We build packaging lines and lose orders because our customers still stack cartons by hand at the end of the line. We need a palletizing robot arm on its own pedestal, with a gripper for one carton, to sell with each line.

1. Cartons measure 294 × 340 mm, are 220 mm high and weigh up to 30 kg. The lids are only taped: they bear a push of 250 N, but no lifting. The sides must not be squeezed. We will shape the end of the conveyor to suit the gripper.
2. The arm carries 50 kg, gripper included, on a flange to ISO 9409-1-100-6-M8, so that other grippers fit.
3. The flange's axis reaches 2,100 mm from the arm's centre of turning. At that distance it lays the bottom layer on a 150 mm pallet, and a top layer that ends 1,500 mm above the floor.
4. It turns through at least 300°, to serve a conveyor and two pallets.
5. It stacks six cartons a minute with a half turn between conveyor and pallet, 16 hours a day.
6. The carton stays level on its way. After a stop or a power cut the arm stands still and keeps its carton, and one person can then free the arm by hand.
7. The pedestal stands on a concrete floor, within 1,250 × 1,250 mm. Arm, pedestal and gripper together weigh no more than 1,000 kg, for the customers' forklifts.
8. Supply is 380 V three-phase, 5 kVA, and air at 5 to 6 bar. The control cabinet stands apart and is not part of this request. Halls are dry but full of cardboard dust: IP54.
9. We expect to build 300 a year. Works cost without the cabinet should stay under 11,000 euros. Tooling for any one piece may cost 6,000 euros at most, and two fitters assemble each robot.

---

**What the carton allows**

The lid may not lift and the sides may not be squeezed, so suction and side clamps are out. The carton has to be carried from below. I use a fork of three tines that slides out from under it while a fixed stripper plate holds the carton back. The stroke is 275 mm. A plate presses on the lid so that the load can't slide in a swing. At 5 bar its four 20 mm pistons would push with 628 N, so a regulator gives them 0.15 MPa: 4 × 314 mm² × 0.15 = 188 N.

With friction of 0.35 on the tines and 0.65 under rubber, both assumed, the grip is 484 × 0.35 + 190 × 0.65 = 293 N. That holds 30 kg up to 9.8 m/s². A limit of 8 would leave a margin of 1.2 on assumed friction, and could let a carton fly off: for the usual twofold grip, the controller stays below 4.9 with a carton. That includes the outward pull of a turn, which at J1's full speed would be 6.8² / 2.3 = 20 m/s². So at 2.3 m a carton goes no faster than 3 m/s: the pull is then 3² / 2.3 = 3.91, and √(4.9² − 3.91²) = 2.95 is left for speeding up and slowing. For the loads below I count 8. The tines are 12 mm S355 plate. A third of 490 N on a lever of 177 mm bends the 18.5 mm deep root to 42 MPa.

**Keeping it level**

The carton hangs 398 mm ahead of the wrist pivot and the gripper's weight about 175 mm: 117 + 34 = 151 Nm at rest. Braking at 8 m/s², with the carton's centre 498 mm below the pivot, adds 120 Nm. With gripper and wrist I count on 350 Nm. A powered tilt axis would need a larger drive than the one that turns the gripper (115 Nm rated), carried at the far end of the arm. Two parallelograms do the job without a motor: a rear rod from turret to a triangle at the elbow, and a front rod from triangle to wrist.

Their short sides are angled so that neither comes near flat. The front one, 260 forward and 240 up, keeps a lever of about 162 mm both with the forearm 15° above level and 110° below. The rear one, 480 back and 260 up, keeps at least 244 mm from 35° of backward lean to 90° forward. So the rods carry at most about 2.2 and 1.4 kN.

That leaves four driven axes: turret (J1), lower arm (J2), forearm (J3) and flange (J4).

**Reach and height**

J2 stands 385 mm ahead of J1. The lower arm is 940 mm long, the forearm 930, and the flange lies 175 ahead of the wrist pivot. J3's range keeps the forearm at least 29° off the arm's line, so the longest reach is 385 + 940 sin 75° + 930 cos 14° + 175 = 2,370 mm.

At 2,100 mm, with the forearm 15° up, the tines' underside is 845 mm above the arm's foot. On the floor that would end the stack at 1,065 mm. A pedestal of 435 mm would just do. I take 595, which leaves 160 mm for lowering the carton.

The pedestal is a frame of 120 × 4 square tube under a 15 mm plate. The tubes weigh 74 kg, where four walls of 8 mm plate would weigh 140 and hide the nuts under the top. For the overturning moment I count 6 kNm: J2's 4 kNm peak, the arm's weight ahead of J1, and some braking. I therefore set the legs wide, 830 and 880 mm apart, with four M16 anchors in each foot.

**The shoulder's load**

J2 is the hard axis. With 50 kg and the forearm level I estimate 1.7, 2.5 and 2.8 kNm at 30°, 60° and 90° of lean. A 2.9 kW motor on a cycloidal reducer of the 1,600 Nm class can't hold that steadily. The next class up, with its own motor, would spoil the cost aim, since J1, J2 and J3 can otherwise share one motor, and J2 and J3 one reducer size.

I add a spring balancer instead. Two nested springs, 18.3 N/mm together, pull with 6.7 kN on a 212 mm lever when the arm lies level: 1,420 Nm. The reducer is left with 1.5 kNm at most, at 60°.

J3's motor and reducer could sit at the shoulder and work through a crank and push rod. That would take some 40 kg off the elbow, or 370 Nm off J2, but needs two more links with their bearings. As the balancer is there anyway, I put the drive at the elbow. Because the wrist only translates, J3 feels 50 kg of load and about 20 kg of wrist on 930 mm: 640 Nm besides the forearm's own weight, against 1,590 rated.

J1 has the same motor through 24 and 84 teeth and a hollow 30:1 reducer, 105:1 in all: 18.6 × 105 × 0.85 = 1,660 Nm, and 4,000 at peak. I estimate 700 kg·m² with the arm out. The carton's 8 m/s² at 2.3 m is 3.5 rad/s², or 2.4 kNm.

J4 has a 750 W motor and 57:1.

**One-sided arm, cast**

The lower arm hangs on the left of one cheek, and the forearm on the right of the lower arm's head, which brings the wrist back over J1's plane. A forked arm would need a second bearing in line at each joint.

At 300 a year the tooling limit rules out dies, and welded housings would need many jigs. Sand castings give hubs, ribs and motor seats in one piece. They get 1° of draft, 3 mm of stock on machined faces, and cores that stand on the windows. Turret, lower arm, triangle and rods are ductile iron; base and upright are plain cast iron. Forearm and wrist are A356 aluminium, because each kilogram at the forearm's middle costs J2 14 Nm.

One pivot stack serves both rods and the balancer's eye: a 25 mm pin with two 6205 bearings. The balancer loads it most: 6.7 kN on 29 mm bends the pin to about 130 MPa. The triangle and wrist pivots have tapered roller pairs, clamped on ground spacers.

**Stops, leads and air**

J1 has a steel pin that meets a lug on the base. At 237 mm radius the drive's peak gives 17 kN. The leads lie in a free loop inside the base's foot, at least 1.2 m each, so 170° twists them by about 140°/m. From the turret, those for forearm, wrist and gripper climb the arm in one conduit.

Every motor has a spring-applied brake. J1's, if it just holds the motor's 18.6 Nm, slows a carton at 18.6 × 105 / 700 × 2.3 = 6.4 m/s², which is over the limit of 4.9. So at a stop button or a power cut the drives slow the arm within that limit, and the safety relay drops the brakes after 1.5 s; the limit switch still drops them at once, which may throw the carton, so the fence must hold it. With a carton the slowing takes 3 / 2.95 = 1.0 s. Without one, from J1's full 170°/s, which is 6.8 m/s at 2.3 m, it takes 6.8 / 4.9 = 1.4 s. The arm turns on by about 120° meanwhile, which the fence and its door locks must allow for. In a power cut the slowing arm feeds the drives, and a 24 V battery in the cabinet feeds their electronics and the brakes.

The fork and hold-down valves close all ports without current. Four guarded buttons on the base release the brakes from a supply of their own, fed ahead of the safety relay and backed by the same battery. All four brakes take 3.1 A, so its 7 Ah last over an hour.

**Building and servicing it**

The pedestal is welded first and the base bolted on. Then come J1's reducer and the turret, J2's reducer, the balancer (closed in a press) and the upright. The lower arm goes on upright, when the spring pulls least. Forearm, triangle, rear rod, wrist and front rod follow, then leads and gripper. The gripper frame of slotted profile is built on the bench. Grease nipples and outlets are reached from outside, and the encoder battery comes out with its cover.

**Check against the brief**

- Carton: its size fits. The lid bears 188 N and some 11 N of plate and rods, 199 of 250. No side is squeezed, but one leans on the stripper with 294 N × 0.35 = 103 N as the fork leaves. The loads count 20 kg for the gripper. Its aluminium plates and profiles weigh 7.9 kg, the tines 3.0, the guides 2.2, the cylinders 2.6, valves and junction box 0.9, and brackets, screws, leads and the rest 1.8: 18.4 kg in all. With a 30 kg carton that makes 48.4 of the 50 kg; the tool flange is the arm's own. To be weighed, as the bought pieces' weights are estimates.
- 50 kg at the flange: not shown. On estimated loads J2 has only 0.1 of its 1.6 kNm in hand, which springs 10% weak would use up. Its load is to be worked out again from weighed castings; if it is over, the balancer must be stronger. To be tested warm. The ISO flange is met: six M8 on 100 mm, recess 63 H7, dowel 8.
- Reach: met, 2,370 mm. At 2,100 mm the stack can end at 1,660, and the bottom layer takes 71° of lean and the forearm 46° down, within their 90° and 110°.
- Turning: met, 340° against 300°.
- Six a minute: the gripper takes 1.9 s and each half turn about 2.5 s of the 10 s; at 3 m/s the loaded one takes π × 2.3 / 3 + 3 / 2.95 = 3.4 s, and 2.2 s remain, also for lifting and for soft starts and stops. To be tested, also for two shifts. The reducers' life at 5,760 cartons a day is to be worked out from their maker's data.
- Level carton: the rods are as long as their arms, which keeps it level but for tolerances and give. 1 mm in the front rod tilts it by up to 1 / 162 rad = 0.35°; the sum of them is to be worked out, and measured under load. Holding after a power cut: to be tested, together with the slowed stop. Freeing by hand: missed so far. The buttons open the brakes after a stop, and from the battery after a power cut, but the arm must be propped, as it sinks when J2's brake opens, or J3's. Contacts in the cabinet must short both motors' windings while the drives are off, so that the arm only creeps. Whether shorted windings can bear J2's 1,500 / 121 = 12 Nm, and how fast the arm then sinks, is to be worked out from the chosen motor's data. Then to be tested with one person.
- Floor space: met, 1,070 × 1,120 mm over the feet, of 1,250 each way.
- Mass: estimated at 760 kg; the castings may bring it to about 870. Met either way, under 1,000.
- Air: met, at 5 bar the fork's cylinder pushes with 804 mm² × 0.5 = 402 N, against 2 × 103 N of rubbing over and under the tines. 5 kVA: not shown, as the motors' ratings add up to 9.45 kW and must not all be used at once. The cycle's peak is to be worked out, and the controller must cap it; then to be tested. IP54: gaskets and seals are there; to be tested.
- Cost: not costed. The shared motors, reducers and pivots, and the balancer, serve it. Tooling: not costed; sand patterns serve it. Quotes must show both before release, against 11,000 euros a robot and 6,000 a piece.
- Two fitters: not shown. J1's reducer alone weighs 56 kg, so they need a hoist; to be tried on the first robot.

Weak spots still open: with the arm level the outer spring reaches about 690 MPa and the inner one 720. Both are shot-peened Si-Cr wire, but their fatigue life is to be worked out, and they must be redesigned if it falls short. No hard stop stands between forearm and wrist; a limit switch at 17° guards the front parallelogram, which flattens at 43°. If the forearm, braked from full speed with 50 kg, can come that far, the wrist needs a hard stop. The reducers' seats must be checked against the chosen supplier's drawing.

The model that follows doesn't have the shorting contacts. They must be in before we release the robot, and the cabinet must have the swing limit, the power cap, the slowed stop and the battery.

design.py (build123d, millimetres) builds the pieces and their assembly, and ends with product, the parts list, where each made piece names the folder of its shop programs. Its other words: bodies: what moves as one, the first standing still; joins: how the copies of a body hold; joints: a tree, each at 0 in the pose drawn; loops: pins that close a linkage; couples: gears, screws, belts and cables; springs: their two ends; cables: drawn only; order: each copy with the way it comes from, and how far; show: about six seconds of the product at work; stands: false if it is held, hung or bolted down; mounted: what a wall, door or bench holds; carries: the load of its use; yearly: how many are made in a year; spec: the ratings, loads, sizes and flows of such a product; drives: what moves each axis; tools: tool points with their payload; unit: two parts of one bought reducer or screw. Part 1 of 5:

FILE: design.py
"""Four-axis carton palletizer on its pedestal, with a fork gripper.

Every link has x forward, y to the left and z up, with y = 0 in the plane of J1 and J4.
"""

import math
from collections import namedtuple
from functools import cache

from build123d import *


# ---------------------------------------------------------------- skeleton
PEDESTAL_H = 595
J2_X, J2_Z = 385, 545  # shoulder, from the foot of J1
LOWER_ARM, FOREARM = 940, 930
J4_X = 175  # ahead of the wrist pivot
HORN_X, HORN_Z = 260, 240  # short side of the front parallelogram
LUG_X, LUG_Z = -480, 260  # short side of the rear parallelogram
EAR_X = -225  # balancer pin, behind J2 on the lower arm
TRUNNION_X, BALANCER_Y, TRUNNION_Z = -216, 158, 555
TURN, LEAN, RISE, SWIVEL = -116, -8, -4, 141

STOCK = 3  # left on cast faces for machining
DRAFT, BLEND, SMALL_BLEND = 1, 6, 3
LEAD_IN, CUTTER_R, REAM_STOCK = 0.8, 10, 0.15
EDGE_BREAK, CHAMFER_TIP = 0.5, 2  # on cut edges that a hand meets; how deep the chamfer mill's point runs
PITCH = {3: 0.5, 4: 0.7, 5: 0.8, 6: 1, 8: 1.25, 10: 1.5, 12: 1.75, 16: 2, 20: 2.5}
CLEAR = {3: 3.4, 4: 4.5, 5: 5.5, 6: 6.6, 8: 9, 10: 11, 12: 13.5, 16: 17.5}
CORE = {3: 2.5, 4: 3.3, 5: 4.2, 6: 5, 8: 6.8, 10: 8.5, 12: 10.2, 16: 14, 20: 17.5}
HEAD = {3: 5.5, 4: 7, 5: 8.5, 6: 10, 8: 13, 10: 16, 12: 18, 16: 24}
WAYS = {"+X": (1, 0, 0), "-X": (-1, 0, 0), "+Y": (0, 1, 0), "-Y": (0, -1, 0), "+Z": (0, 0, 1), "-Z": (0, 0, -1)}
BACK_STOP = 37  # the arm's lean on its rear buffer; "+XZ" is square to that buffer's seat
WAYS |= {sign + "XZ": tuple(Vector(s, 0, 0).rotate(Axis.Y, -BACK_STOP)) for sign, s in (("+", 1), ("-", -1))}
RIM_ANGLE = 59  # "+ZX" is square to the J2 cheek's rim, this far above its front
WAYS |= {sign + "ZX": tuple(Vector(s, 0, 0).rotate(Axis.Y, -RIM_ANGLE)) for sign, s in (("+", 1), ("-", -1))}
ELBOW_SLANT = 33  # "+XXZ" is square to the forearm's pad where it lands on the lower arm's buffer
WAYS |= {sign + "XXZ": tuple(Vector(s, 0, 0).rotate(Axis.Y, -ELBOW_SLANT)) for sign, s in (("+", 1), ("-", -1))}


# ---------------------------------------------------------------- drawing aids
def at(point, way="+Z"):
    """A place whose z points along way."""
    return Plane(point, x_dir=(0, 1, 0) if "X" in way else (1, 0, 0), z_dir=WAYS[way]).location


def along(point, way, t):
    return tuple(Vector(point) + Vector(WAYS[way]) * t)


def opposite(way):
    return {"+": "-", "-": "+"}[way[0]] + way[1:]


def polar(r, angle):
    return r * math.cos(math.radians(angle)), r * math.sin(math.radians(angle))


def evenly(count, first=0):
    return [first + 360 * k / count for k in range(count)]


def ring(centre, way, d, angles):
    """Points on a bolt circle."""
    return [tuple((at(centre, way) * Pos(*polar(d / 2, a))).position) for a in angles]


class Hub(tuple):
    """A circle (x, y, r) that an outline wraps round."""


def outline(nodes):
    """A face, counter-clockwise through corners (x, y), rounded corners (x, y, r) and hubs."""
    centres = [Vector(n[0], n[1]) for n in nodes]
    wraps = [n[2] if isinstance(n, Hub) else 0 for n in nodes]
    sides = []
    for k, a in enumerate(centres):
        b, ra, rb = centres[(k + 1) % len(nodes)], wraps[k], wraps[(k + 1) % len(nodes)]
        way = (b - a).normalized().rotate(Axis.Z, math.degrees(math.asin((ra - rb) / (b - a).length)))
        out = Vector(way.Y, -way.X)
        sides.append([a + out * ra, b + out * rb, way])
    for k, n in enumerate(nodes):
        if len(n) > 2 and not wraps[k]:
            back = n[2] * math.tan(math.radians(sides[k - 1][2].get_angle(sides[k][2])) / 2)
            sides[k - 1][1] -= sides[k - 1][2] * back
            sides[k][0] += sides[k][2] * back
    edges = []
    for k, (start, end, _) in enumerate(sides):
        if len(nodes[k]) > 2:
            edges.append(Edge.make_tangent_arc(sides[k - 1][1], sides[k - 1][2], start))
        edges.append(Edge.make_line(start, end))
    return Face(Wire(edges))


def disc(x, y, r):
    return Face(Wire.make_circle(r, Plane((x, y, 0))))


def oblong(x0, y0, x1, y1, r=0):
    return outline([(x, y, r) if r else (x, y) for x, y in ((x0, y0), (x1, y0), (x1, y1), (x0, y1))])


def laid(face, axis, level):
    """An outline laid across an axis: it reads (y, z) across X, (x, z) across Y and (x, y) across Z."""
    return {"X": Plane.YZ.offset(level), "Y": Plane.XZ.offset(-level), "Z": Plane.XY.offset(level)}[axis].location * face


def slab(face, axis, low, high, parting=None, edge=0):
    """An outline extruded from low to high; with a parting it has draft from there, and edge rounds its free ends."""
    along = Vector(WAYS["+" + axis])
    with BuildPart() as part:
        if parting is None:
            extrude(laid(face, axis, low), high - low, along)
        for end in (low, high) if parting is not None else ():
            if end != parting:
                start = laid(face, axis, parting)
                start = start if start.normal_at().dot(along) * (end - parting) > 0 else -start
                extrude(start, abs(end - parting), taper=DRAFT)
        if edge:
            ends = [end for end in (low, high) if end != parting]
            fillet([e for e in part.edges() if any(abs(e.position_at(0.3).dot(along) - end) < 1e-4 for end in ends)], edge)
    return part.part


def blend(part, r):
    """The pattern's fillet round what was added last."""
    fillet(part.edges(Select.NEW), r)


def turned(profile, place=Location()):
    """A body of revolution about z from its section (r, z)."""
    with BuildPart() as part:
        revolve(laid(outline(profile), "Y", 0), Axis.Z)
    return place * part.part


def block(x0, x1, y0, y1, z0, z1):
    return Solid.make_box(x1 - x0, y1 - y0, z1 - z0, Plane((x0, y0, z0)))


def bar(d, point, way, length):
    return Solid.make_cylinder(d / 2, length, Plane(point, z_dir=WAYS[way]))


def tube(bore, d, z0, z1):
    return [(bore / 2, z0), (d / 2, z0), (d / 2, z1), (bore / 2, z1)]


# A machined feature: way points out of the metal, spots lie on the finished face.
Cut = namedtuple("Cut", "kind way spots d depth cored above edges turn", defaults=(0, 0, (), 0))


def faced(way, spots, d, cored=0):
    return Cut("face", way, spots, d, 0, cored, STOCK)


def flat(way, corner, far_corner, above=STOCK, turn=0):
    return Cut("flat", way, [corner, far_corner], 0, 0, 0, above, turn=turn)


def pocket(way, spots, d, depth, cored=0, above=0):
    return Cut("pocket", way, spots, d, depth, cored, above)


def seat(way, spots, d, depth, cored=0):
    """An H7 bore with a lead-in."""
    return Cut("seat", way, spots, d, depth, cored)


def journal(way, spots, d, depth, raw):
    """A round milled from a cast stud of the raw diameter."""
    return Cut("journal", way, spots, d, depth, raw)


def drilled(way, spots, d, depth, above=0):
    return Cut("drill", way, spots, d, depth, 0, above)


def reamed(way, spots, d, depth):
    return Cut("ream", way, spots, d, depth)


def tapped(way, spots, d, depth, above=0):
    return Cut("tap", way, spots, d, depth, 0, above)


def sunk(way, spots, d, depth):
    """A clearance hole for an ISO 10642 countersunk screw."""
    return Cut("sink", way, spots, d, depth)


def broken(way, edges):
    """A run of broken edges, counter-clockwise round the metal of a face."""
    return Cut("edge", way, [tuple(edges[0] @ 0)], 0, EDGE_BREAK, edges=edges)


def broken_rim(way, centre, r, parting=None, arc=(0, 360)):
    """The broken rim of a faced boss; with a parting, r holds there, and the draft has narrowed it at the face."""
    taper = 0 if parting is None else abs(centre["XYZ".index(way[1])] - parting) * math.tan(math.radians(DRAFT))
    return broken(way, [Edge.make_circle(r - taper, Plane(at(centre, way)), *arc)])


def broken_mouths(way, spots, d):
    return Cut("mouth", way, spots, d, EDGE_BREAK)


def broken_outline(face, thick):
    """The broken edges round both faces of a plate."""
    return [broken(way, (Pos(0, 0, z) * side).outer_wire().order_edges()) for way, z, side in (("-Z", 0, -face), ("+Z", thick, face))]


def pointed(d, depth):
    """The end of a drilled hole, from the axis outward."""
    return [(0, -depth - d / 2 * math.tan(math.radians(20))), (d / 2, -depth)]


def cutters(c):
    """What a machined feature takes away."""
    r, top = c.d / 2, c.above + 0.01
    if c.kind == "flat":
        place = at(c.spots[0], c.way) * Rot(0, 0, c.turn)
        x, y, _ = (place.inverse() * Pos(c.spots[1])).position
        return [place * slab(oblong(min(x, 0), min(y, 0), max(x, 0), max(y, 0), CUTTER_R), "Z", 0, top + 1)]
    if c.kind == "slot":
        place = at(c.spots[0], c.way)
        x, y, _ = (place.inverse() * Pos(c.spots[1])).position
        slot = outline([Hub((0, 0, r)), Hub((x, y, r))])
        return [place * slab(slot, "Z", -c.depth, -LEAD_IN).fuse(Solid.extrude_taper(laid(slot, "Z", -LEAD_IN), (0, 0, 2 * LEAD_IN), -45))]
    if c.kind == "edge":
        vee = outline([(-c.depth - 1, 1), (CHAMFER_TIP - c.depth, -CHAMFER_TIP), (2 * CHAMFER_TIP - c.depth + 1, 1)])
        sections = [Plane(e @ 0, x_dir=(e % 0).cross(Vector(WAYS[c.way])), z_dir=-(e % 0)).location * vee for e in c.edges]
        return [
            Solid.extrude(s, e @ 1 - e @ 0) if e.geom_type == GeomType.LINE else Solid.revolve(s, round(math.degrees(e.length / e.radius), 9), Axis(e.arc_center, WAYS[c.way]))
            for s, e in zip(sections, c.edges)
        ]
    if c.kind == "face":
        section = [(0, 0), (r, 0), (r, top + 1), (0, top + 1)]
    elif c.kind == "pocket":
        section = [(0, -c.depth), (r, -c.depth), (r, top), (0, top)]
    elif c.kind == "seat":
        section = [(0, -c.depth), (r, -c.depth), (r, -LEAD_IN), (r + LEAD_IN, 0), (0, 0)]
    elif c.kind == "mouth":
        section = [(0, -c.depth), (r, -c.depth), (r + c.depth + CHAMFER_TIP, CHAMFER_TIP), (0, CHAMFER_TIP)]
    elif c.kind == "journal":
        section = [(r, -c.depth), (c.cored / 2 + 2, -c.depth), (c.cored / 2 + 2, 1), (r - LEAD_IN, 1), (r - LEAD_IN, 0), (r, -LEAD_IN)]
    elif c.kind == "drill":
        section = [*pointed(c.d, c.depth), (r, top), (0, top)]
    elif c.kind == "ream":
        section = [*pointed(c.d - REAM_STOCK, c.depth), (r, -c.depth), (r, -LEAD_IN), (r + LEAD_IN, 0), (r + LEAD_IN, 1), (0, 1)]
    elif c.kind == "tap":
        section = [*pointed(CORE[c.d], c.depth + 3 * PITCH[c.d]), (CORE[c.d] / 2, -c.depth), (r, -c.depth), (r, top), (0, top)]
    else:
        rim, bore = 1.12 * c.d + 0.1, CLEAR[c.d] / 2
        section = [*pointed(2 * bore, c.depth), (bore, bore - rim), (rim, 0), (0, 0)]
    tool = turned(section)
    return [at(spot, c.way) * tool for spot in c.spots]


def machine(cuts):
    """Cuts the features into the part that is being built."""
    for c in cuts:
        add(cutters(c), mode=Mode.SUBTRACT)


def screws_of(c, grip=0):
    """Where the heads of the screws lie that go into a set of holes through a grip."""
    return [at(spot, c.way) * Pos(0, 0, grip) for spot in c.spots]


# Dowels clock the links on the reducers and the base on its pedestal
DOWEL_D, DOWEL_L = 10, 30
SLOT_PLAY, DOWEL_FLOAT = 0.03, 1  # a dowel's room across its slot, which is F8, and along it each way
# To zero an axis, a pin of this size is pushed through a hole in one link into its fellow in the next
ZERO_PIN = 8
BUFFER_H, BUFFER_GRIP, BUFFER_PITCH = 20, 8, 28


def dowel_holes(way, spots):
    return reamed(way, spots, DOWEL_D, DOWEL_L / 2 + 1)


def dowel_slot(way, spot, centre, d=DOWEL_D, depth=DOWEL_L / 2 + 1):
    """A piece that a dowel or spigot centres is clocked in a slot that points at it, so that their distance needn't be exact."""
    shift = (Vector(centre) - Vector(spot)).normalized() * DOWEL_FLOAT
    return Cut("slot", way, [tuple(Vector(spot) + shift * s) for s in (-1, 1)], d + SLOT_PLAY, depth)


def buffer_holes(point, way, turn):
    return tapped(way, ring(point, way, BUFFER_PITCH, evenly(2, turn)), 6, 12)


# ---------------------------------------------------------------- bought drives: sizes
Motor = namedtuple("Motor", "flange thick body length cap cap_length spigot circle screw shaft reach key")
BIG_MOTOR = Motor(180, 18, 150, 208, 96, 40, 114.3, 200, 12, 35, 79, 10)
WRIST_MOTOR = Motor(80, 9, 80, 160, 78, 38, 70, 90, 6, 19, 35, 6)
# A reducer's origin is the seat of its case flange, and +z its output side.
# Grease passes its gears from the open rear to the ports (circle, size, angles) in the output's face; an O-ring of the bore face_ring lies round them.
Reducer = namedtuple("Reducer", "d flange spigot rear nose face circle screw count out_circle out_screw out_angles dowel_angle sleeve seal motor_at motor ports face_ring")
ARM_REDUCER = Reducer(238, 19, 202, 45, 30, 47, 220, 8, 16, 132, 12, [a + b for a in (30, 150, 270) for b in (-36, -12, 12, 36)], 90, 50, 68, 80, BIG_MOTOR, (84, 14, evenly(3, 90)), 106)
WRIST_REDUCER = Reducer(160, 16, 118, 34, 22, 32, 142, 6, 12, 44, 8, evenly(6), 30, 30, 42, 62, WRIST_MOTOR, (0, 16, [0]), 22)
SEAL_W, MOTOR_RECESS = 8, 4
GASKET_T, GASKET_GAP = 2, 1.7  # flat rubber, free and squeezed


def case_holes(r, point, way):
    return tapped(way, ring(point, way, r.circle, evenly(r.count, 180 / r.count)), r.screw, 2.5 * r.screw)


def motor_holes(m, point, way):
    return tapped(way, ring(point, way, m.circle, evenly(4, 45)), m.screw, 1.5 * m.screw + 2)


def drive_cuts(r, point, way):
    """The bores and tapped holes of a housing: the reducer on the side of way, seal and motor on the other."""
    back = opposite(way)
    behind = lambda t: along(point, back, t)
    return [
        seat(way, [point], r.spigot, r.rear + 3, r.spigot - 2 * STOCK),
        case_holes(r, point, way),
        seat(back, [behind(r.motor_at)], r.motor.spigot, MOTOR_RECESS, r.sleeve + 6),
        seat(back, [behind(r.motor_at - MOTOR_RECESS)], r.seal, SEAL_W + 2, r.sleeve + 6),
        motor_holes(r.motor, behind(r.motor_at), back),
    ]


def grease_way(point, way, depth, d=4):
    """The passage and M6 x 1 thread of a grease nipple, or of the outlet plug on the other side of the gears."""
    return [drilled(way, [point], d, depth), tapped(way, [point], 6, 9)]


def tooling(way, spots, depth):
    """Holes by which a casting is screwed down for milling"""
    return drilled(way, spots, 8, depth)


def drive_room(r, point, way):
    """The cored room of such a housing."""
    big, small, floor = r.spigot / 2 - STOCK, r.sleeve / 2 + 3, -r.rear - 4
    return turned([(0, -r.motor_at - 10), (small, -r.motor_at - 10), (small, floor), (big, floor), (big, 30), (0, 30)], at(point, way))


# ---------------------------------------------------------------- rod pivot: one stack serves five places
# Its origin is the face of the boss that holds the pin, and +z points to the eye.
PIN_D, PIVOT_D, PIVOT_B = 25, 52, 15  # bearing 6205-2RS, sealed and greased for life
EYE_R, EYE_GAP, EYE_W, EYE_LIP = 40, 3, 52, 11
BOSS_GRIP, CAP_CIRCLE, CAP_T = 28, 63, 4
BEARING_AT = EYE_GAP + EYE_LIP
EYE_CORE, LIP_BORE, LIP_STEP = 36, 42, (46, 3)  # the lip centres the spacer, and its step keeps it in


def cap_holes(point, way):
    return tapped(way, ring(point, way, CAP_CIRCLE, evenly(3, 90)), 4, 10)


def eye_cuts(pivot, way):
    """A rod's eye: both faces, the bearing seat with its lip, the cap's holes."""
    outer = along(pivot, way, EYE_GAP + EYE_W)
    return [
        faced(way, [outer], 2 * EYE_R + 4),
        faced(opposite(way), [along(pivot, way, EYE_GAP)], 2 * EYE_R + 4),
        seat(way, [outer], PIVOT_D, EYE_W - EYE_LIP, EYE_CORE),
        pocket(way, [along(pivot, way, BEARING_AT)], LIP_BORE, EYE_LIP + 1, EYE_CORE),
        pocket(way, [along(pivot, way, BEARING_AT)], *LIP_STEP, LIP_BORE),
        cap_holes(outer, way),
    ]


def eye_room(pivot, way):
    return bar(EYE_CORE, along(pivot, way, -10), way, EYE_W + 26)


def boss_cuts(pivot, way, thick):
    """The boss that holds a pin: its face, the bore, and the seat of the washer behind."""
    return [
        faced(way, [pivot], 2 * EYE_R + 6),
        seat(way, [pivot], PIN_D, BOSS_GRIP + 1),
        pocket(opposite(way), [along(pivot, way, -thick)], 46, thick - BOSS_GRIP, above=1),
    ]


# ---------------------------------------------------------------- pedestal
PEDESTAL_X, PEDESTAL_Y, TOP_T = 950, 1000, 15
TUBE, TUBE_WALL, TUBE_R, FOOT, FOOT_T, ANCHOR_PITCH = 120, 4, 8, 240, 20, 190
GUSSET, GUSSET_T = 115, 10
THICK_WASHER = 17, 40, 6  # DIN 7349, under every M16 nut
LEG_L, FRONT_BEAM_L, SIDE_BEAM_L = PEDESTAL_H - TOP_T - FOOT_T, PEDESTAL_X - 2 * TUBE, PEDESTAL_Y - 2 * TUBE
LEGS = [(sx * (PEDESTAL_X - TUBE) / 2, sy * (PEDESTAL_Y - TUBE) / 2) for sx in (-1, 1) for sy in (-1, 1)]
ANCHORS = [(sx * ANCHOR_PITCH / 2, sy * ANCHOR_PITCH / 2) for sx in (-1, 1) for sy in (-1, 1)]
BASE_BOLTS = [polar(305, a + b) for a in evenly(4, 45) for b in (-10, 10)]
BASE_DOWELS = ring((0, 0, 0), "+Z", 550, evenly(2, 45))


def plate(face, thick, holes=(), cuts=()):
    """A flat piece on z = 0, with cut holes (x, y, d) and drilled features."""
    with BuildPart() as part:
        with BuildSketch():
            add(face)
            for x, y, d in holes:
                with Locations((x, y)):
                    Circle(d / 2, mode=Mode.SUBTRACT)
        extrude(amount=thick)
        machine(cuts)
    return part.part


TOP_PLATE = oblong(-PEDESTAL_X / 2, -PEDESTAL_Y / 2, PEDESTAL_X / 2, PEDESTAL_Y / 2, 8), TOP_T, [(*p, CLEAR[16]) for p in BASE_BOLTS], [dowel_holes("+Z", [along(p, "+Z", TOP_T) for p in BASE_DOWELS])]
TOP_EDGES = broken_outline(*TOP_PLATE[:2])
GUSSET_PLATE = outline([(10, 0), (GUSSET, 0), (GUSSET, 6), (6, GUSSET), (0, GUSSET), (0, 10)]), GUSSET_T
FOOT_PLATE = oblong(-FOOT / 2, -FOOT / 2, FOOT / 2, FOOT / 2, 6), FOOT_T, [(*p, 20) for p in ANCHORS]
TUBE_VENT = [drilled("+X", [(TUBE / 2, 0, 200)], 6, TUBE_WALL + 1)]  # lets the air out in welding


def make_pedestal_top():
    with BuildPart() as part:
        add(plate(*TOP_PLATE))
        machine(TOP_EDGES)
    return part.part


def square_tube(length):
    with BuildPart() as part:
        with BuildSketch():
            RectangleRounded(TUBE, TUBE, TUBE_R)
            RectangleRounded(TUBE - 2 * TUBE_WALL, TUBE - 2 * TUBE_WALL, TUBE_R - TUBE_WALL, mode=Mode.SUBTRACT)
        extrude(amount=length)
        machine(TUBE_VENT)
    return part.part


def make_leg():
    return square_tube(LEG_L)


def make_front_beam():
    return square_tube(FRONT_BEAM_L)


def make_side_beam():
    return square_tube(SIDE_BEAM_L)


def make_gusset():
    return plate(*GUSSET_PLATE)


def make_foot_plate():
    return plate(*FOOT_PLATE)


# ---------------------------------------------------------------- base: origin on the pedestal, in J1
BASE_R, BASE_FLAT, FLANGE_T, PAD_Z = 332, 298, 22, 32
DRUM_R, DRUM_H, SKIRT_Z = 203, 180, 88
BOX_HALF, BOX_H, WINDOW_HALF, WINDOW_Z = 120, 140, 72, (35, 115)
J1_SPIGOT, J1_CIRCLE, J1_RING, J1_FLOOR, FOOT_ROOM_R = 330, 362, 40, 120, 232
SLEEVE_D, SLEEVE_CIRCLE, SLEEVE_BOSS_Z = 72, 96, 90  # the boss under the grease room's floor keeps the sleeve's screw holes blind
COVER_SCREWS = [(s, z) for s in (-84, -28, 28, 84) for z in (22, 128)] + [(-84, 75), (84, 75)]
BOX_FACES = {"-X": lambda s, z: (-BASE_FLAT, -s, z), "+X": lambda s, z: (BASE_FLAT, s, z), "+Y": lambda s, z: (-s, BASE_FLAT, z)}
COVER_HOLES = {way: tapped(way, [spot(s, z) for s, z in COVER_SCREWS], 5, 10) for way, spot in BOX_FACES.items()}
J1_CASE_HOLES = tapped("+Z", ring((0, 0, DRUM_H), "+Z", J1_CIRCLE, evenly(16, 11.25)), 12, 26)
SLEEVE_HOLES = tapped("+Z", ring((0, 0, J1_FLOOR - 8), "+Z", SLEEVE_CIRCLE, evenly(4, 45)), 6, 10)
BASE_NIPPLE, BOX_PLUG, BOX_ROOF = (0, 8 - DRUM_R, 155), (238, -72, BOX_H), 11
STOP_X, STOP_HALF, STOP_TOP, MARK_TOP = (216, 258), 18, 186, 160
STOP_ROOF, STOP_ROOF_Y = 25, -46  # the box's roof is this thick under the stop, from beside the plug on
J1_ZERO, ZERO_R, ZERO_ANGLE = -124, 262, -70  # the turret's angle in the middle of its range, and its hole for the zero pin
BASE_CLAMP = (0, 165, 72)  # holds the harness where it comes in, ahead of its loop
BOX_BACK = 206
EARTH_HOLE = tapped("+Y", [(50, BOX_BACK, 107)], 6, 12)  # on a bare boss behind the connectors
BOX_FRONT = outline([(BOX_HALF + 1.8, FLANGE_T + 4), (BOX_HALF - 0.2, BOX_H, 4), (0.2 - BOX_HALF, BOX_H, 4), (-BOX_HALF - 1.8, FLANGE_T + 4)])
BOX_EDGES = [
    *[broken(way, [Rot(0, 0, angle) * e for e in laid(BOX_FRONT, "X", BASE_FLAT).edges()[:-1]]) for way, angle in (("+Y", 90), ("-X", 180))],
    broken("+X", [Edge.make_line(*[(BASE_FLAT, s * BOX_HALF, BOX_H) for s in (1, -1)])]),
]
BASE_HOLES = drilled("+Z", [(*p, PAD_Z + 2) for p in BASE_BOLTS], CLEAR[16], PAD_Z + STOCK + 3)
BASE_CUTS = [
    faced("-Z", [(0, 0, 0)], 2 * BASE_R + 6, 2 * FOOT_ROOM_R - 4),
    faced("+Z", [(0, 0, DRUM_H)], 2 * DRUM_R + 2, J1_SPIGOT - 10),
    flat("-Z", (-103, -BASE_FLAT - 14, 6), (103, -FOOT_ROOM_R - 14, 6), 6),  # relief between the front feet
    seat("+Z", [(0, 0, DRUM_H)], J1_SPIGOT, J1_RING + 1, J1_SPIGOT - 2 * STOCK),
    seat("+Z", [(0, 0, J1_FLOOR)], 112, 8, 64),
    J1_CASE_HOLES,
    SLEEVE_HOLES,
    pocket("+Z", [(*p, PAD_Z + 2) for p in BASE_BOLTS], 32, 2, above=1),
    BASE_HOLES,
    *[flat(way, spot(-BOX_HALF - 40, -16), spot(BOX_HALF + 40, BOX_H + 12)) for way, spot in BOX_FACES.items()],  # the gaskets' faces
    *COVER_HOLES.values(),
    *grease_way(BASE_NIPPLE, "-Y", 34),
    pocket("+Z", [BOX_PLUG], 40, BOX_ROOF + 2),
    EARTH_HOLE,
    dowel_holes("-Z", BASE_DOWELS[:1]),
    dowel_slot("-Z", BASE_DOWELS[1], BASE_DOWELS[0]),
    tapped("-Z", [BASE_CLAMP], 8, 14),
    reamed("+Z", [(*polar(ZERO_R, J1_ZERO + ZERO_ANGLE), MARK_TOP)], ZERO_PIN, 14),
    broken_rim("+Z", (0, 0, DRUM_H), DRUM_R - 1),
    *BOX_EDGES,
]


@cache
def base_room():
    """The core: the hollow foot, the tunnels into the three boxes, and the reducer's room."""
    raw = BASE_FLAT + 8
    r, ring_z = J1_SPIGOT / 2 - STOCK, DRUM_H - J1_RING
    with BuildPart() as part:
        add(turned([(0, -10), (FOOT_ROOM_R, -10), (FOOT_ROOM_R, 11, 14), (191, 84, 20), (188, 106, 8), (80, 106, 8), (64, SLEEVE_BOSS_Z, 6), (0, SLEEVE_BOSS_Z)]))
        add(turned([(0, SLEEVE_BOSS_Z - 4), (40, SLEEVE_BOSS_Z - 4), (32, SLEEVE_BOSS_Z + 4, 6), (32, J1_FLOOR), (188, J1_FLOOR, 8), (188, ring_z, 8), (r, ring_z), (r, DRUM_H + 10), (0, DRUM_H + 10)]))
        window = oblong(-WINDOW_HALF, WINDOW_Z[0], WINDOW_HALF, WINDOW_Z[1], 12)
        tunnel = oblong(-WINDOW_HALF - 6, 20, WINDOW_HALF + 6, 98, 10)
        add([slab(window, "X", -raw, -230), slab(window, "X", 230, raw), slab(window, "Y", 230, raw)])
        add([slab(tunnel, "X", -220, -150), slab(tunnel, "X", 150, 220), slab(tunnel, "Y", 150, 220)])
        side = oblong(-BOX_HALF + 10, 14, BOX_HALF - 10, BOX_H - BOX_ROOF, 10)
        under_stop = outline([(10 - BOX_HALF, 14, 10), (BOX_HALF - 10, 14, 10), (BOX_HALF - 10, BOX_H - STOP_ROOF - 1, 10), (STOP_ROOF_Y + 12, BOX_H - STOP_ROOF - 1, 6), (STOP_ROOF_Y, BOX_H - BOX_ROOF, 4), (10 - BOX_HALF, BOX_H - BOX_ROOF, 10)])
        add([slab(side, "X", -BASE_FLAT + 17, -BOX_BACK), slab(under_stop, "X", BOX_BACK, BASE_FLAT - 36), slab(side, "Y", BOX_BACK, BASE_FLAT - 17)])
        # Above the skirt the boxes' rooms follow the drum, so that no heavy corners stay between them
        drum = turned([(0, 0), (270, 0), (DRUM_R + 1, SKIRT_Z + 4, 10), (DRUM_R + 1, DRUM_H), (0, DRUM_H)], Rot(0, 0, -90))
        add([corners.cut(drum) for corners in (slab(side, "X", -BOX_BACK, -150), slab(under_stop, "X", 150, BOX_BACK), slab(side, "Y", 150, BOX_BACK))])
        add([bar(30, BASE_CLAMP, "+Z", 40), bar(16, EARTH_HOLE.spots[0], "-Y", 14)], mode=Mode.SUBTRACT)
    return part.part


@cache
def base_shape():
    raw = BASE_FLAT + STOCK
    front = raw + 4
    with BuildPart() as part:
        add(slab((disc(0, 0, BASE_R) & oblong(-BASE_R - 1, -BASE_FLAT, BASE_R + 1, BASE_R + 1)).face(), "Z", -STOCK, FLANGE_T, -STOCK, 1.5))
        add(turned([(0, 10), (244, 10), (DRUM_R + 1, SKIRT_Z, 20), (DRUM_R - 1, DRUM_H + STOCK), (0, DRUM_H + STOCK)]))
        blend(part, BLEND)
        rib = Solid.revolve(laid(outline([(180, 15), (290, 15), (DRUM_R - 2, SKIRT_Z + 2), (180, SKIRT_Z + 2)]), "Y", 0), 26, Axis.Z)
        pad = outline([(245, -72, 8), (308, -76, 16), (328, 0, 200), (308, 76, 16), (245, 72, 8)])
        for angle in evenly(4, 45):
            add(Rot(0, 0, angle - 13) * rib)
            add(Rot(0, 0, angle) * slab(pad, "Z", 10, PAD_Z + 2, 10, 3))
            blend(part, BLEND)
        box = oblong(120, -BOX_HALF - 2, front, BOX_HALF + 2, 6)
        for angle in (90, 180):
            add(Rot(0, 0, angle) * slab(box, "Z", 12, BOX_H, 12, 4))
        add(slab(outline([(120, -BOX_HALF - 2, 6), (268, -BOX_HALF - 2, 6), (front, -94, 6), (front, 94, 6), (268, BOX_HALF + 2, 6), (120, BOX_HALF + 2, 6)]), "Z", 12, BOX_H, 12, 4))
        add(slab(oblong(STOP_X[0] - 7, -STOP_HALF - 14, STOP_X[1] + 7, STOP_HALF + 14, 8), "Z", 130, MARK_TOP - 2, 130, 2))  # J1 stop
        blend(part, BLEND)
        add(slab(oblong(STOP_X[0], -STOP_HALF, STOP_X[1], STOP_HALF, 4), "Z", 150, STOP_TOP, 150, 2))
        blend(part, 4)
        add(slab(oblong(-268, 50, -168, 95, 5), "Z", 130, MARK_TOP, 130, 3))  # zero mark
        blend(part, BLEND)
        add(block(-raw, raw, -BASE_R, raw, -10, 200), mode=Mode.INTERSECT)
        add(turned([(0, 0), (11, 0, 2), (14, 12), (0, 12)], at(BASE_NIPPLE, "-Y")), mode=Mode.SUBTRACT)
    return part.part


@cache
def base_casting():
    with BuildPart() as part:
        add(base_shape())
        add(base_room(), mode=Mode.SUBTRACT)
    return part.part


def make_base():
    with BuildPart() as part:
        add(base_casting())
        machine(BASE_CUTS)
    return part.part


# ---------------------------------------------------------------- turret: origin as the base's
FLOOR_Z, FLOOR_PARTING, FLOOR_TOP, FLOOR_R, J1_FACE = 243, 276, 293, 214, 246
J1_OUT_D, J1_OUT_CIRCLE = 320, 278
J1_OUT_HOLES, J1_DOWEL = evenly(24), (*polar(J1_OUT_CIRCLE / 2, 67.5), J1_FACE)
J1_OUT_ANGLES = [J1_OUT_HOLES[k] for k in (*range(2, 9), 12, 13, 20, 21, 22)]  # the twelve that motor, nose and post leave free
GEAR_MODULE, PINION_TEETH, WHEEL_TEETH, GEAR_Z, GEAR_W = 2.5, 24, 84, 310, 25
J1_MOTOR_ANGLE, J1_MOTOR_Z, GEAR_ROOM_D, GEAR_ROOM_Z, DOME_Z = 250, 385, 224, 346, 364
J1_MOTOR_XY = polar(GEAR_MODULE * (PINION_TEETH + WHEEL_TEETH) / 2, J1_MOTOR_ANGLE)
J1_MOTOR_HOLES = tapped("+Z", ring((*J1_MOTOR_XY, J1_MOTOR_Z), "+Z", BIG_MOTOR.circle, evenly(4, J1_MOTOR_ANGLE + 45)), 12, 26)
J1_MOTOR_PAD = Pos(*J1_MOTOR_XY) * Rot(0, 0, J1_MOTOR_ANGLE) * oblong(-88, -91, 91, 91, 18)
J2_SEAT, CHEEK_R, CHEEK_Y, NOSE_Y = (J2_X, 45, J2_Z), 140, -2, (-52, 68)
NOSE_X, NOSE_ROOM_Y, NOSE_WEB, NOSE_RIBS = 150, (-38, 30), 12, (-30, 20)  # the nose is a closed box, and two ribs tie it to the dome
GROMMET_D, GROMMET_T, GROMMET_Z = 84, 16, 380
SIDE_Y, TRUNNION_GAP, UPRIGHT_T, TRUNNION_CORE = 243, 85, 37, 45
FAR_TRUNNION = (TRUNNION_X, BALANCER_Y - TRUNNION_GAP - UPRIGHT_T, TRUNNION_Z)
UPRIGHT_BOLTS = [(x, z) for x in (-70, -5, 60) for z in (272, 325)]
UPRIGHT_HOLES = tapped("+Y", [(x, SIDE_Y, z) for x, z in UPRIGHT_BOLTS], 12, 22)
UPRIGHT_DOWELS = [(-38, SIDE_Y, 300), (28, SIDE_Y, 272)]
STOP_PIN_XY, STOP_SHANK = polar(237, -56), 32
# The arm's lug meets the buffer on the nose at 92 degrees of lean, and the one behind the cheek at BACK_STOP.
STRIKER_Y, STRIKER_R, STRIKER_HALF, STRIKER_TIP = 36, 182, 35, 216
NOSE_BUFFER = (J2_X + STRIKER_R, STRIKER_Y, 482), "+Z", 0
BACK_BUFFER = tuple(Vector(J2_X, STRIKER_Y, J2_Z) + Vector(-STRIKER_HALF - BUFFER_H, 0, STRIKER_R).rotate(Axis.Y, -BACK_STOP)), "+XZ", 90
POST_CLAMP = (-170, FAR_TRUNNION[1], 440)  # keeps the harness out of the barrel's swing
TURRET_NIPPLE = (J2_X, 16, J2_Z + CHEEK_R)
RIM_HOLES = tapped("+ZX", ring(along((J2_X, 12, J2_Z), "+ZX", CHEEK_R), "+ZX", 24, evenly(2, 90)), 6, 10)
J1_OUTLET = (55, 78, DOME_Z), "+Z"
TURRET_TOOLING = tooling("+Z", ring((0, 0, FLOOR_TOP), "+Z", 370, (55, 140, 200, 335)), FLOOR_TOP - FLOOR_Z + 2)
TURRET_CUTS = [
    TURRET_TOOLING,
    faced("-Z", [(*STOP_PIN_XY, FLOOR_Z)], 70),
    seat("-Z", [(0, 0, FLOOR_Z)], J1_OUT_D, J1_FACE - FLOOR_Z, GEAR_ROOM_D),
    dowel_slot("-Z", J1_DOWEL, (0, 0, J1_FACE)),
    seat("-Z", [(*STOP_PIN_XY, FLOOR_Z)], STOP_SHANK, FLOOR_TOP + 6 - FLOOR_Z),
    faced("+Z", [(*J1_MOTOR_XY, J1_MOTOR_Z)], 250, 72),
    broken("+Z", laid(J1_MOTOR_PAD, "Z", J1_MOTOR_Z).outer_wire().order_edges()),
    seat("+Z", [(*J1_MOTOR_XY, J1_MOTOR_Z)], BIG_MOTOR.spigot, MOTOR_RECESS, 76),
    J1_MOTOR_HOLES,
    seat("-Z", [(0, 0, GEAR_ROOM_Z)], 90, 10, 78),
    seat("+Z", [(0, 0, GROMMET_Z)], GROMMET_D, GROMMET_T, 78),
    pocket("+Z", ring((0, 0, FLOOR_TOP), "+Z", J1_OUT_CIRCLE, J1_OUT_ANGLES), 22, 2, above=4),
    drilled("-Z", ring((0, 0, J1_FACE), "+Z", J1_OUT_CIRCLE, J1_OUT_ANGLES), CLEAR[12], FLOOR_TOP - J1_FACE - 1),
    pocket("+Y", [along(J2_SEAT, "+Y", STOCK)], 250, STOCK, ARM_REDUCER.spigot - 2 * STOCK, above=1),
    faced("-Y", [along(J2_SEAT, "-Y", ARM_REDUCER.motor_at)], 244, 52),
    *drive_cuts(ARM_REDUCER, J2_SEAT, "+Y"),
    flat("+Y", (-158, SIDE_Y, FLOOR_Z - 14), (124, SIDE_Y, 360)),
    UPRIGHT_HOLES,
    dowel_holes("+Y", UPRIGHT_DOWELS),
    tapped("+Y", [(143, 268, FLOOR_PARTING - 6)], 12, 20),  # for the shipping bracket
    faced("-Y", [FAR_TRUNNION], 90),
    seat("-Y", [FAR_TRUNNION], PIVOT_D, UPRIGHT_T + 1, TRUNNION_CORE),
    cap_holes(FAR_TRUNNION, "-Y"),
    tapped("-Y", [POST_CLAMP], 8, 14),
    buffer_holes(*NOSE_BUFFER),
    buffer_holes(*BACK_BUFFER),
    reamed("+Z", [(*polar(ZERO_R, ZERO_ANGLE), FLOOR_TOP + 5)], ZERO_PIN, 48),
    reamed("+Z", [(J2_X, STRIKER_Y - 2, J2_Z + CHEEK_R)], ZERO_PIN, 12),
    RIM_HOLES,
    *grease_way(TURRET_NIPPLE, "+Z", 42),
    *grease_way(*J1_OUTLET, 20),
]


@cache
def turret_floor():
    rim = outline([Hub((0, 0, FLOOR_R)), (160, 190, 30), (160, 268, 6), (126, 268, 6), (126, SIDE_Y + STOCK, 2), (-146, SIDE_Y + STOCK, 8), (-146, 170, 30)])
    groove = laid(outline([(168, FLOOR_Z - 10), (202, FLOOR_Z - 10), (200, FLOOR_PARTING, 6), (170, FLOOR_PARTING, 6)]), "Y", 0)
    with BuildPart() as part:
        add(slab(disc(0, 0, 340), "Z", FLOOR_Z, FLOOR_TOP))
        add(slab(oblong(NOSE_X, NOSE_Y[0], 260, NOSE_Y[1], 5), "Z", 280, FLOOR_TOP + 16))  # the root of the nose
        blend(part, 2 * BLEND)
        add(slab(rim, "Z", FLOOR_Z, FLOOR_TOP + 20, FLOOR_PARTING), mode=Mode.INTERSECT)
        add(slab(disc(*STOP_PIN_XY, 32), "Z", FLOOR_Z - STOCK, FLOOR_TOP - 4, FLOOR_PARTING, 3))
        add(slab(outline([(30, -195, 5), (85, -270, 6), (128, -262, 6), (128, -150, 5)]), "Z", FLOOR_Z + 8, FLOOR_TOP + 5, FLOOR_PARTING, 2))  # zero mark
        add([Rot(0, 0, a) * Solid.revolve(groove, sweep, Axis.Z) for a, sweep in ((44, 34), (84, 62), (172, 58), (236, 54))], mode=Mode.SUBTRACT)
    return part.part


@cache
def turret_room():
    """The cores: gear room with the pinion's way, the J2 reducer's room, the trunnion's hole."""
    r = GEAR_ROOM_D / 2
    with BuildPart() as part:
        add(turned([(0, FLOOR_Z - 10), (r, FLOOR_Z - 10), (r, GEAR_ROOM_Z, 5), (39, GEAR_ROOM_Z), (39, GROMMET_Z + 8), (0, GROMMET_Z + 8)]))
        add(bar(76, (*J1_MOTOR_XY, 286), "+Z", 110))
        add(drive_room(ARM_REDUCER, J2_SEAT, "+Y"))
        add(bar(TRUNNION_CORE, along(FAR_TRUNNION, "-Y", 10), "+Y", 60))
    return part.part


@cache
def turret_shape():
    nose = outline([(NOSE_X, 262), (212, 262), (506, 452, 8), (486, 476, 6), (J2_X, J2_Z), (255, 545), (NOSE_X, 440, 40)])
    hollow = outline([(164, 300, 8), (243, 300, 20), (396, 399, 4), (326, 408, 100), (258, 466, 100), (240, 506, 5), (164, 430, 30)])
    pockets = [outline([(170, 304, 8), (208, 304, 8), (268, 452, 10), (240, 502, 5), (170, 432, 30)]), outline([(224, 304, 4), (243, 304, 20), (388, 398, 4), (326, 408, 100), (280, 442, 6)])]
    rib = outline([(58, 350), (116, 350), (116, 285), (NOSE_X + 8, 285), (NOSE_X + 8, 440), (58, DOME_Z + 4, 4)])
    far = outline([(-190, 280), (-70, 280), (-70, 420, 100), (-120, 560, 100), Hub((TRUNNION_X, TRUNNION_Z, 62)), (-190, 400, 100)])
    face = -STRIKER_HALF - BUFFER_H
    back_stop = outline([(face, 118), (face, STRIKER_R + 30, 3), (face - 22, STRIKER_R + 30, 6), (-122, 48)])
    depth, motor, pad = J2_SEAT[1] - CHEEK_Y, ARM_REDUCER.motor_at + STOCK, NOSE_BUFFER[0][2]
    with BuildPart() as part:
        add(turret_floor())
        add(turned([(0, 280), (127, 280), (125, DOME_Z, 12), (52, DOME_Z, 3), (51, GROMMET_Z, 2), (0, GROMMET_Z)]))
        blend(part, BLEND)
        add(slab(disc(*J1_MOTOR_XY, 56), "Z", 280, J1_MOTOR_Z - 10, 280))
        blend(part, BLEND)
        add(slab(J1_MOTOR_PAD, "Z", J1_MOTOR_Z - 22, J1_MOTOR_Z + STOCK))
        add(slab(nose, "Y", *NOSE_Y, edge=5))
        add([slab(rib, "Y", y, y + 16) for y in NOSE_RIBS])
        add(slab(outline([(470, 430), (596, pad - 20, 4), (596, pad, 2), (502, pad)]), "Y", STRIKER_Y - 20, STRIKER_Y + 20))
        add(Pos(J2_X, 0, J2_Z) * Rot(0, -BACK_STOP, 0) * slab(back_stop, "Y", STRIKER_Y - 20, STRIKER_Y + 18, edge=2))
        add([bar(256, along(J2_SEAT, "+Y", STOCK), "+Y", 40), bar(256, along(J2_SEAT, "-Y", motor), "-Y", 40)], mode=Mode.SUBTRACT)
        add([slab(hollow, "Y", *NOSE_ROOM_Y, edge=6), *[slab(shape, "Y", NOSE_ROOM_Y[1] + NOSE_WEB, 80, edge=3) for shape in pockets]], mode=Mode.SUBTRACT)
        add([bar(d, (x, NOSE_Y[0], z), "+Y", 20) for x, z, d in ((215, 400, 44), (275, 372, 32))], mode=Mode.SUBTRACT)  # the core stands on these
        add(turned([(0, -motor), (118, -motor), (CHEEK_R, -depth, 30), (CHEEK_R, STOCK, 6), (0, STOCK)], at(J2_SEAT, "+Y")))
        add(slab(far, "Y", FAR_TRUNNION[1], FAR_TRUNNION[1] + UPRIGHT_T, edge=5))
        blend(part, SMALL_BLEND)
        add(bar(84, FAR_TRUNNION, "-Y", STOCK))
        add(slab(oblong(-104, SIDE_Y - 34, 118, SIDE_Y + STOCK - 0.5, 5), "Z", 280, 348, 280, 3))
        blend(part, BLEND)
    return part.part


@cache
def turret_casting():
    with BuildPart() as part:
        add(turret_shape())
        add(turret_room(), mode=Mode.SUBTRACT)
    return part.part


def make_turret():
    with BuildPart() as part:
        add(turret_casting())
        machine(TURRET_CUTS)
    return part.part


# ---------------------------------------------------------------- upright: origin as the turret's
UPRIGHT_Y = SIDE_Y + UPRIGHT_T
NEAR_TRUNNION = (TRUNNION_X, UPRIGHT_Y, TRUNNION_Z)
LUG, LUG_R, LUG_T = (J2_X + LUG_X, 229, J2_Z + LUG_Z), 42, 40
UPRIGHT_CLAMPS = [(45, UPRIGHT_Y, 368), (-172, UPRIGHT_Y, 376)]
SIDE_BUFFER = (98, UPRIGHT_Y, 318), "+Y", 90
TYPE_AT, TYPE_T = (-140, UPRIGHT_Y, 440), 1
TYPE_SCREWS = [(sx * 35, sy * 20) for sx in (-1, 1) for sy in (-1, 1)]
TYPE_PLATE = oblong(-40, -25, 40, 25, 3), TYPE_T, [(*p, CLEAR[3]) for p in TYPE_SCREWS]
TYPE_HOLES = tapped("+Y", [tuple(Vector(TYPE_AT) + (x, 0, z)) for x, z in TYPE_SCREWS], 3, 7)
UPRIGHT_TOOLING = tooling("+Y", [(-120, UPRIGHT_Y, 400), (-120, UPRIGHT_Y, 630)], 32)
UPRIGHT_CUTS = [
    UPRIGHT_TOOLING,
    flat("-Y", (-185, SIDE_Y, 246), (126, SIDE_Y, 352)),
    faced("+Y", [NEAR_TRUNNION], 90),
    seat("+Y", [NEAR_TRUNNION], PIVOT_D, UPRIGHT_T + 4, 44),
    cap_holes(NEAR_TRUNNION, "+Y"),
    *boss_cuts(LUG, "+Y", LUG_T),
    broken_rim("+Y", LUG, LUG_R, SIDE_Y + 8, (-135, 5)),
    pocket("+Y", [(x, UPRIGHT_Y, z) for x, z in UPRIGHT_BOLTS], 20, 13),
    drilled("+Y", [(x, UPRIGHT_Y - 13, z) for x, z in UPRIGHT_BOLTS], CLEAR[12], UPRIGHT_T - 9),
    dowel_holes("-Y", UPRIGHT_DOWELS[:1]),
    dowel_slot("-Y", UPRIGHT_DOWELS[1], UPRIGHT_DOWELS[0]),
    tapped("+Y", UPRIGHT_CLAMPS, 8, 14),
    buffer_holes(*SIDE_BUFFER),
    TYPE_HOLES,
]


@cache
def upright_shape():
    side = outline([(-128, 250, 8), (122, 250, 6), (122, 345, 20), (40, 392, 60), (-70, 392, 90), (-70, 757, 6), (-146, 757, 6), (-172, 786, 20), Hub((TRUNNION_X - 12, TRUNNION_Z, 82))])
    lug = outline([(-70, 680, 6), (LUG[0] + 38, 770, 30), Hub((LUG[0], LUG[2], LUG_R)), (-185, 770, 20), (-215, 680, 6)])
    chin = outline([(SIDE_Y + 8, 670), (SIDE_Y + 8, 756), (LUG[1] + STOCK, 756), (LUG[1] + STOCK, 860), (LUG[1] - LUG_T, 860), (LUG[1] - LUG_T, 742, 10)])
    with BuildPart() as part:
        add(slab(lug, "Y", LUG[1] - LUG_T, SIDE_Y + 8, SIDE_Y + 8, 4))
        add(slab(chin, "X", -250, 0), mode=Mode.INTERSECT)
        add(slab(side, "Y", SIDE_Y, UPRIGHT_Y, SIDE_Y + 8, 5))
        add(slab(outline([(-118, 258, 5), (114, 258, 5), (114, 340, 12), (-172, 340, 5)]), "Y", SIDE_Y - STOCK, SIDE_Y + 2, SIDE_Y + 2))
        blend(part, SMALL_BLEND)
        add(slab(outline([(-166, 366, 10), (-90, 366, 10), (-90, 650, 10), (-240, 650, 10), (-262, 602, 10), (-160, 602, 20), (-160, 500, 20), (-240, 500, 6)]), "Y", SIDE_Y - 5, SIDE_Y + 8, SIDE_Y - 5, 3), mode=Mode.SUBTRACT)
        add(slab(disc(TRUNNION_X, TRUNNION_Z, 42), "Y", UPRIGHT_Y - 2, UPRIGHT_Y + STOCK, UPRIGHT_Y - 2))
        blend(part, SMALL_BLEND)
    return part.part


def upright_room():
    return bar(44, along(NEAR_TRUNNION, "+Y", 10), "-Y", 60)


def make_upright():
    with BuildPart() as part:
        add(upright_shape())
        add(upright_room(), mode=Mode.SUBTRACT)
        machine(UPRIGHT_CUTS)
    return part.part


def make_type_plate():
    return plate(*TYPE_PLATE)


# ---------------------------------------------------------------- lower arm: origin in J2, z along the arm
ARM_PARTING, ARM_OUT, ARM_WALL, HUB_R, HEAD_R = 112, 237, 9, 125, 120
J2_FACE = J2_SEAT[1] + ARM_REDUCER.face
J3_SEAT = (0, 45, 0)
J3_FACE = J3_SEAT[1] + ARM_REDUCER.face
OUTPUT_GRIP, HEAD_SINK, RECESS, STUB_Y = 16, 12, 14, 165
HUBS = [(0, J2_FACE - RECESS, 0), (0, J3_FACE - RECESS, LOWER_ARM)]
EAR, EAR_T = (EAR_X, BALANCER_Y + EYE_GAP + EYE_W / 2, 0), 32
J2_BOLTS = ring((0, J2_FACE + OUTPUT_GRIP, 0), "+Y", ARM_REDUCER.out_circle, ARM_REDUCER.out_angles)

J3_BOLTS = ring((0, J3_FACE + OUTPUT_GRIP, LOWER_ARM), "+Y", ARM_REDUCER.out_circle, ARM_REDUCER.out_angles)
ARM_DOWELS = [p for hub in HUBS for p in ring(along(hub, "+Y", RECESS), "+Y", ARM_REDUCER.out_circle, [ARM_REDUCER.dowel_angle])]
J3_ZERO = (36, -146)  # from J3, with the forearm square to the arm
STUB_CIRCLE, STUB_SPIGOT = 76, 56
STUB_HOLES = tapped("+Y", ring((0, STUB_Y, LOWER_ARM), "+Y", STUB_CIRCLE, evenly(8, 22.5)), 8, 16)
ARM_CLAMPS = [(0, ARM_OUT + 1, 152), (0, ARM_OUT + 1, 598)]
# The forearm's pad lands flat on the elbow's buffer 2 degrees past J3's lower end.
ELBOW_X, ELBOW_Z, LUG_END = -34, 706, 12
ELBOW_BUFFER = (ELBOW_X, 42, ELBOW_Z), "+XXZ", 0
POST_BACK, POST_Z = -75, (678, 742)
POST_BACKING, POST_WALL = oblong(-100, 652, 10, 780, 20), 22  # the box's wall is this thick under the buffer's post
# The forearm's rear lug meets a buffer behind the head 2 degrees past J3's upper end, so that the drive's 20 kN there pass by the rods
LUG_BUFFER = (-160, LUG_END + 17, LOWER_ARM - 120), "+Z", 0
# The grease that has passed J2's and J3's reducer gathers in a well in the hub, and leaves at its top: at J3 through the stub's boss
STUB_BOSS_R, WELL_D, WELL_DEPTH, OUTLET_R = 49, 98, 3, 36
J2_OUTLET, J3_OUTLET = ((0, J2_FACE + OUTPUT_GRIP + HEAD_SINK, OUTLET_R), "+Y"), ((0, STUB_Y - 17, LOWER_ARM + STUB_BOSS_R), "+Z")
ARM_WINDOWS = [
    oblong(-36, 180, 36, 368, 32),
    oblong(-36, 402, 36, 578, 32),
    outline([(36, 612, 12), (62, 640, 12), (62, 745, 8), (22, 700, 14)]),
    outline([(-36, 612, 12), (-22, 700, 14), (-62, 745, 8), (-62, 640, 12)]),
]
LOWER_ARM_TOOLING = tooling("-Y", [(x, 97, z) for x in (-16, 16) for z in (330, 440, 540)], 12)
LOWER_ARM_CUTS = [
    LOWER_ARM_TOOLING,
    faced("-Y", HUBS, 2 * HUB_R + 4, 180),
    faced("-Y", [along(p, "+Y", RECESS) for p in HUBS], ARM_REDUCER.spigot - 14),
    seat("-Y", HUBS, ARM_REDUCER.spigot - 4, RECESS, ARM_REDUCER.spigot - 16),
    pocket("+Y", [along(p, "+Y", HEAD_SINK) for p in J2_BOLTS + J3_BOLTS], 22, HEAD_SINK, above=1),
    drilled("-Y", [along(p, "-Y", OUTPUT_GRIP) for p in J2_BOLTS + J3_BOLTS], CLEAR[12], OUTPUT_GRIP + 1),
    faced("+Y", [(0, STUB_Y, LOWER_ARM)], 104, 44),
    seat("+Y", [(0, STUB_Y, LOWER_ARM)], STUB_SPIGOT, 12, 48),
    STUB_HOLES,
    *boss_cuts(EAR, "-Y", EAR_T),
    faced("+Y", ARM_CLAMPS, 40),
    tapped("+Y", ARM_CLAMPS, 8, 14),
    flat("-Y", *[tuple((at((ELBOW_X, 70, ELBOW_Z), "+XXZ") * Pos(0, *corner)).position) for corner in ((-50, 0), (54, 24))], 70 - LUG_END, ELBOW_SLANT),
    buffer_holes(*ELBOW_BUFFER),
    flat("-Y", (LUG_BUFFER[0][0] - 42, 50, LUG_BUFFER[0][2]), (LUG_BUFFER[0][0] + 42, 50, LUG_BUFFER[0][2] + 24), 50 - LUG_END),
    buffer_holes(*LUG_BUFFER),
    *[dowel_slot("-Y", p, along(hub, "+Y", RECESS)) for p, hub in zip(ARM_DOWELS, HUBS)],
    pocket("-Y", [along(p, "+Y", RECESS) for p in HUBS], WELL_D, WELL_DEPTH),
    *grease_way(*J2_OUTLET, OUTPUT_GRIP + HEAD_SINK),
    drilled("-Y", [(0, J3_FACE + WELL_DEPTH, LOWER_ARM + OUTLET_R)], 6, J3_OUTLET[0][1] - J3_FACE),
    tapped("+Z", [J3_OUTLET[0]], 6, 9),
    reamed("+Z", [(0, STRIKER_Y - 2, STRIKER_TIP)], ZERO_PIN, 64),
    reamed("+Y", [(J3_ZERO[0], J3_FACE + OUTPUT_GRIP + HEAD_SINK, LOWER_ARM + J3_ZERO[1])], ZERO_PIN, 26),
]


@cache
def lower_arm_room():
    """The core of the box, which stands on its windows."""
    side = outline([(-79, 136, 20), (79, 136, 20), (69, 520, 1500), (74, 755, 12), (-74, 755, 12), (-69, 520, 1500)])
    front = outline([(106, 126), (203, 126, 10), (ARM_OUT - ARM_WALL, 162, 50), (ARM_OUT - ARM_WALL, 643, 290), (194, 770), (106, 770)])
    with BuildPart() as part:
        add(slab(side, "Y", 100, 240))
        add(slab(front, "X", -100, 100), mode=Mode.INTERSECT)
        add(slab(POST_BACKING, "Y", 97, 97 + POST_WALL, 97, BLEND), mode=Mode.SUBTRACT)
        blend(part, BLEND)
        add([slab(window, "Y", 170, ARM_OUT + 10) for window in ARM_WINDOWS])
        add(bar(48, (0, J3_FACE + 16, LOWER_ARM), "+Y", 70))
    return part.part


@cache
def lower_arm_shape():
    side = outline([Hub((0, 0, HUB_R)), (90, 150, 300), (80, 520, 2500), (86, 790, 350), Hub((0, LOWER_ARM, HEAD_R)), (-86, 790, 350), (-80, 520, 2500), (-90, 150, 300)])
    front = outline([(92, -140), (150, -140), (150, 38, 60), (ARM_OUT, 148, 70), (ARM_OUT, 645, 300), (180, 862, 300), (142, 960, 120), (138, 1080), (97, 1080), (97, 330, 800), (92, 150, 800)])
    ear = outline([(-60, -108, 10), (-60, 200, 10), (-92, 200, 10), (-110, 110, 120), Hub((EAR_X, 0, 44)), (-130, -72, 200)])
    root = outline([(-62, -104, 10), (-62, 196, 10), (-88, 196, 10), (-108, 105, 120), (-152, 66, 20), (-152, -58, 20)])
    with BuildPart() as part:
        add(slab(side, "Y", 70, 250, ARM_PARTING))
        add(slab(front, "X", -140, 140), mode=Mode.INTERSECT)
        fillet([e for e in part.edges() if e.center().Y > 130 and abs(e.tangent_at().dot(Vector(0, 1, 0))) < 0.9 and abs(e.position_at(0.3).X) > 20 and e.length > 5 and is_sharp(part.part, e)], 6)
        add(slab(ear, "Y", EAR[1], EAR[1] + EAR_T, EAR[1], 5))
        blend(part, SMALL_BLEND)
        add(slab(root, "Y", ARM_PARTING, EAR[1] + 4, ARM_PARTING))
        add(bar(2 * EYE_R, EAR, "-Y", STOCK))
        add([slab(disc(x, z, r - 1), "Y", y - STOCK, 100, 100) for (x, y, z), r in zip(HUBS, (HUB_R, HEAD_R))])
        add(slab(oblong(-STRIKER_HALF - 1, STRIKER_R - 28, STRIKER_HALF + 1, STRIKER_TIP + 1, 8), "Y", LUG_END, 100, 100, 3))  # meets the turret's buffers
        blend(part, BLEND)
        x, _, z = along(*ELBOW_BUFFER[:2], STOCK)
        slant = [(x + (z - level) * math.tan(math.radians(ELBOW_SLANT)), level, 5) for level in POST_Z]
        add(slab(outline(slant + [(POST_BACK, level, 8) for level in reversed(POST_Z)]), "Y", LUG_END, 100, 100, 3))
        blend(part, BLEND)
        x, _, z = LUG_BUFFER[0]
        add(slab(outline([(x - 34, z - 48, 10), (-80, z - 96, 4), (-80, z + 26, 4), (x - 34, z + 12, 10)]), "Y", 100, ARM_PARTING + 18, ARM_PARTING, 3))
        add(slab(oblong(x - 28, z - 40, x + 28, z + STOCK, 5), "Y", LUG_END, 104, 104, 3))
        blend(part, SMALL_BLEND)
        for y0, hollow in ((J2_FACE + OUTPUT_GRIP + HEAD_SINK, disc(0, 0, 114)), (J3_FACE + OUTPUT_GRIP + HEAD_SINK, outline([(-42, 768, 30), (42, 768, 30), Hub((0, LOWER_ARM, 110))]))):
            add(slab(hollow, "Y", y0, 250, 250, 8), mode=Mode.SUBTRACT)
        add(slab(outline([(84, 848, 3), (96, 848, 3), (103, 876, 3), (95, 876, 3)]), "Y", 160, 190, 160, 2))  # pad on the rim
        add([slab(disc(x, z, 17), "Y", 215, y + STOCK, 215) for x, y, z in ARM_CLAMPS])
        blend(part, SMALL_BLEND)
        add(slab(disc(0, LOWER_ARM, STUB_BOSS_R), "Y", 112, STUB_Y + STOCK, 112))
        blend(part, SMALL_BLEND)
        add([slab(disc(x, z, 96), "Y", 70, y + RECESS - STOCK, 70) for x, y, z in HUBS], mode=Mode.SUBTRACT)
    return part.part


def is_sharp(solid, edge):
    """Whether the two faces of an edge meet at an angle."""
    a, b = (f.normal_at(edge.position_at(0.5)) for f in solid.faces() if any(edge.is_same(e) for e in f.edges()))
    return a.get_angle(b) > 20


@cache
def lower_arm_casting():
    with BuildPart() as part:
        add(lower_arm_shape())
        add(lower_arm_room(), mode=Mode.SUBTRACT)
    return part.part


def make_lower_arm():
    with BuildPart() as part:
        add(lower_arm_casting())
        machine(LOWER_ARM_CUTS)
    return part.part


# ---------------------------------------------------------------- forearm: origin in J3, x along the arm
FORE_Y, FORE_PARTING, FORE_WALL, FORE_R, FORE_TIP = (-35, 68), 16, 8, 140, 45
WRIST_BEARING, WRIST_SEAL, WRIST_CORE = (35, 62, 18, 14), (45, 62, 7), 55  # 32007: bore, outside, width, cup
CUP_PRESS = 0.04  # what a cup's seat is bored under
# The controller keeps the forearm between 15 degrees above level and 110 below. Should it fail, a vane on the forearm's nose reaches the wrist's limit switch
# at RISE_TRIP, which takes the drives' torque off. Braked from full speed, the arm stands at 37 degrees, 6 before the front parallelogram would flatten
RISE_TRIP, SWITCH_R, SWITCH_ANGLE, VANE_Y, VANE_ARC = 17, 60, -40, -20, 30
FORE_WINDOW = outline([(160, -62, 26), (575, 2, 10), (160, 66, 26)])
FORE_HOLES, FORE_RIM = [(588, 54), (672, 44)], 1  # the core chamfers the rims of window and holes
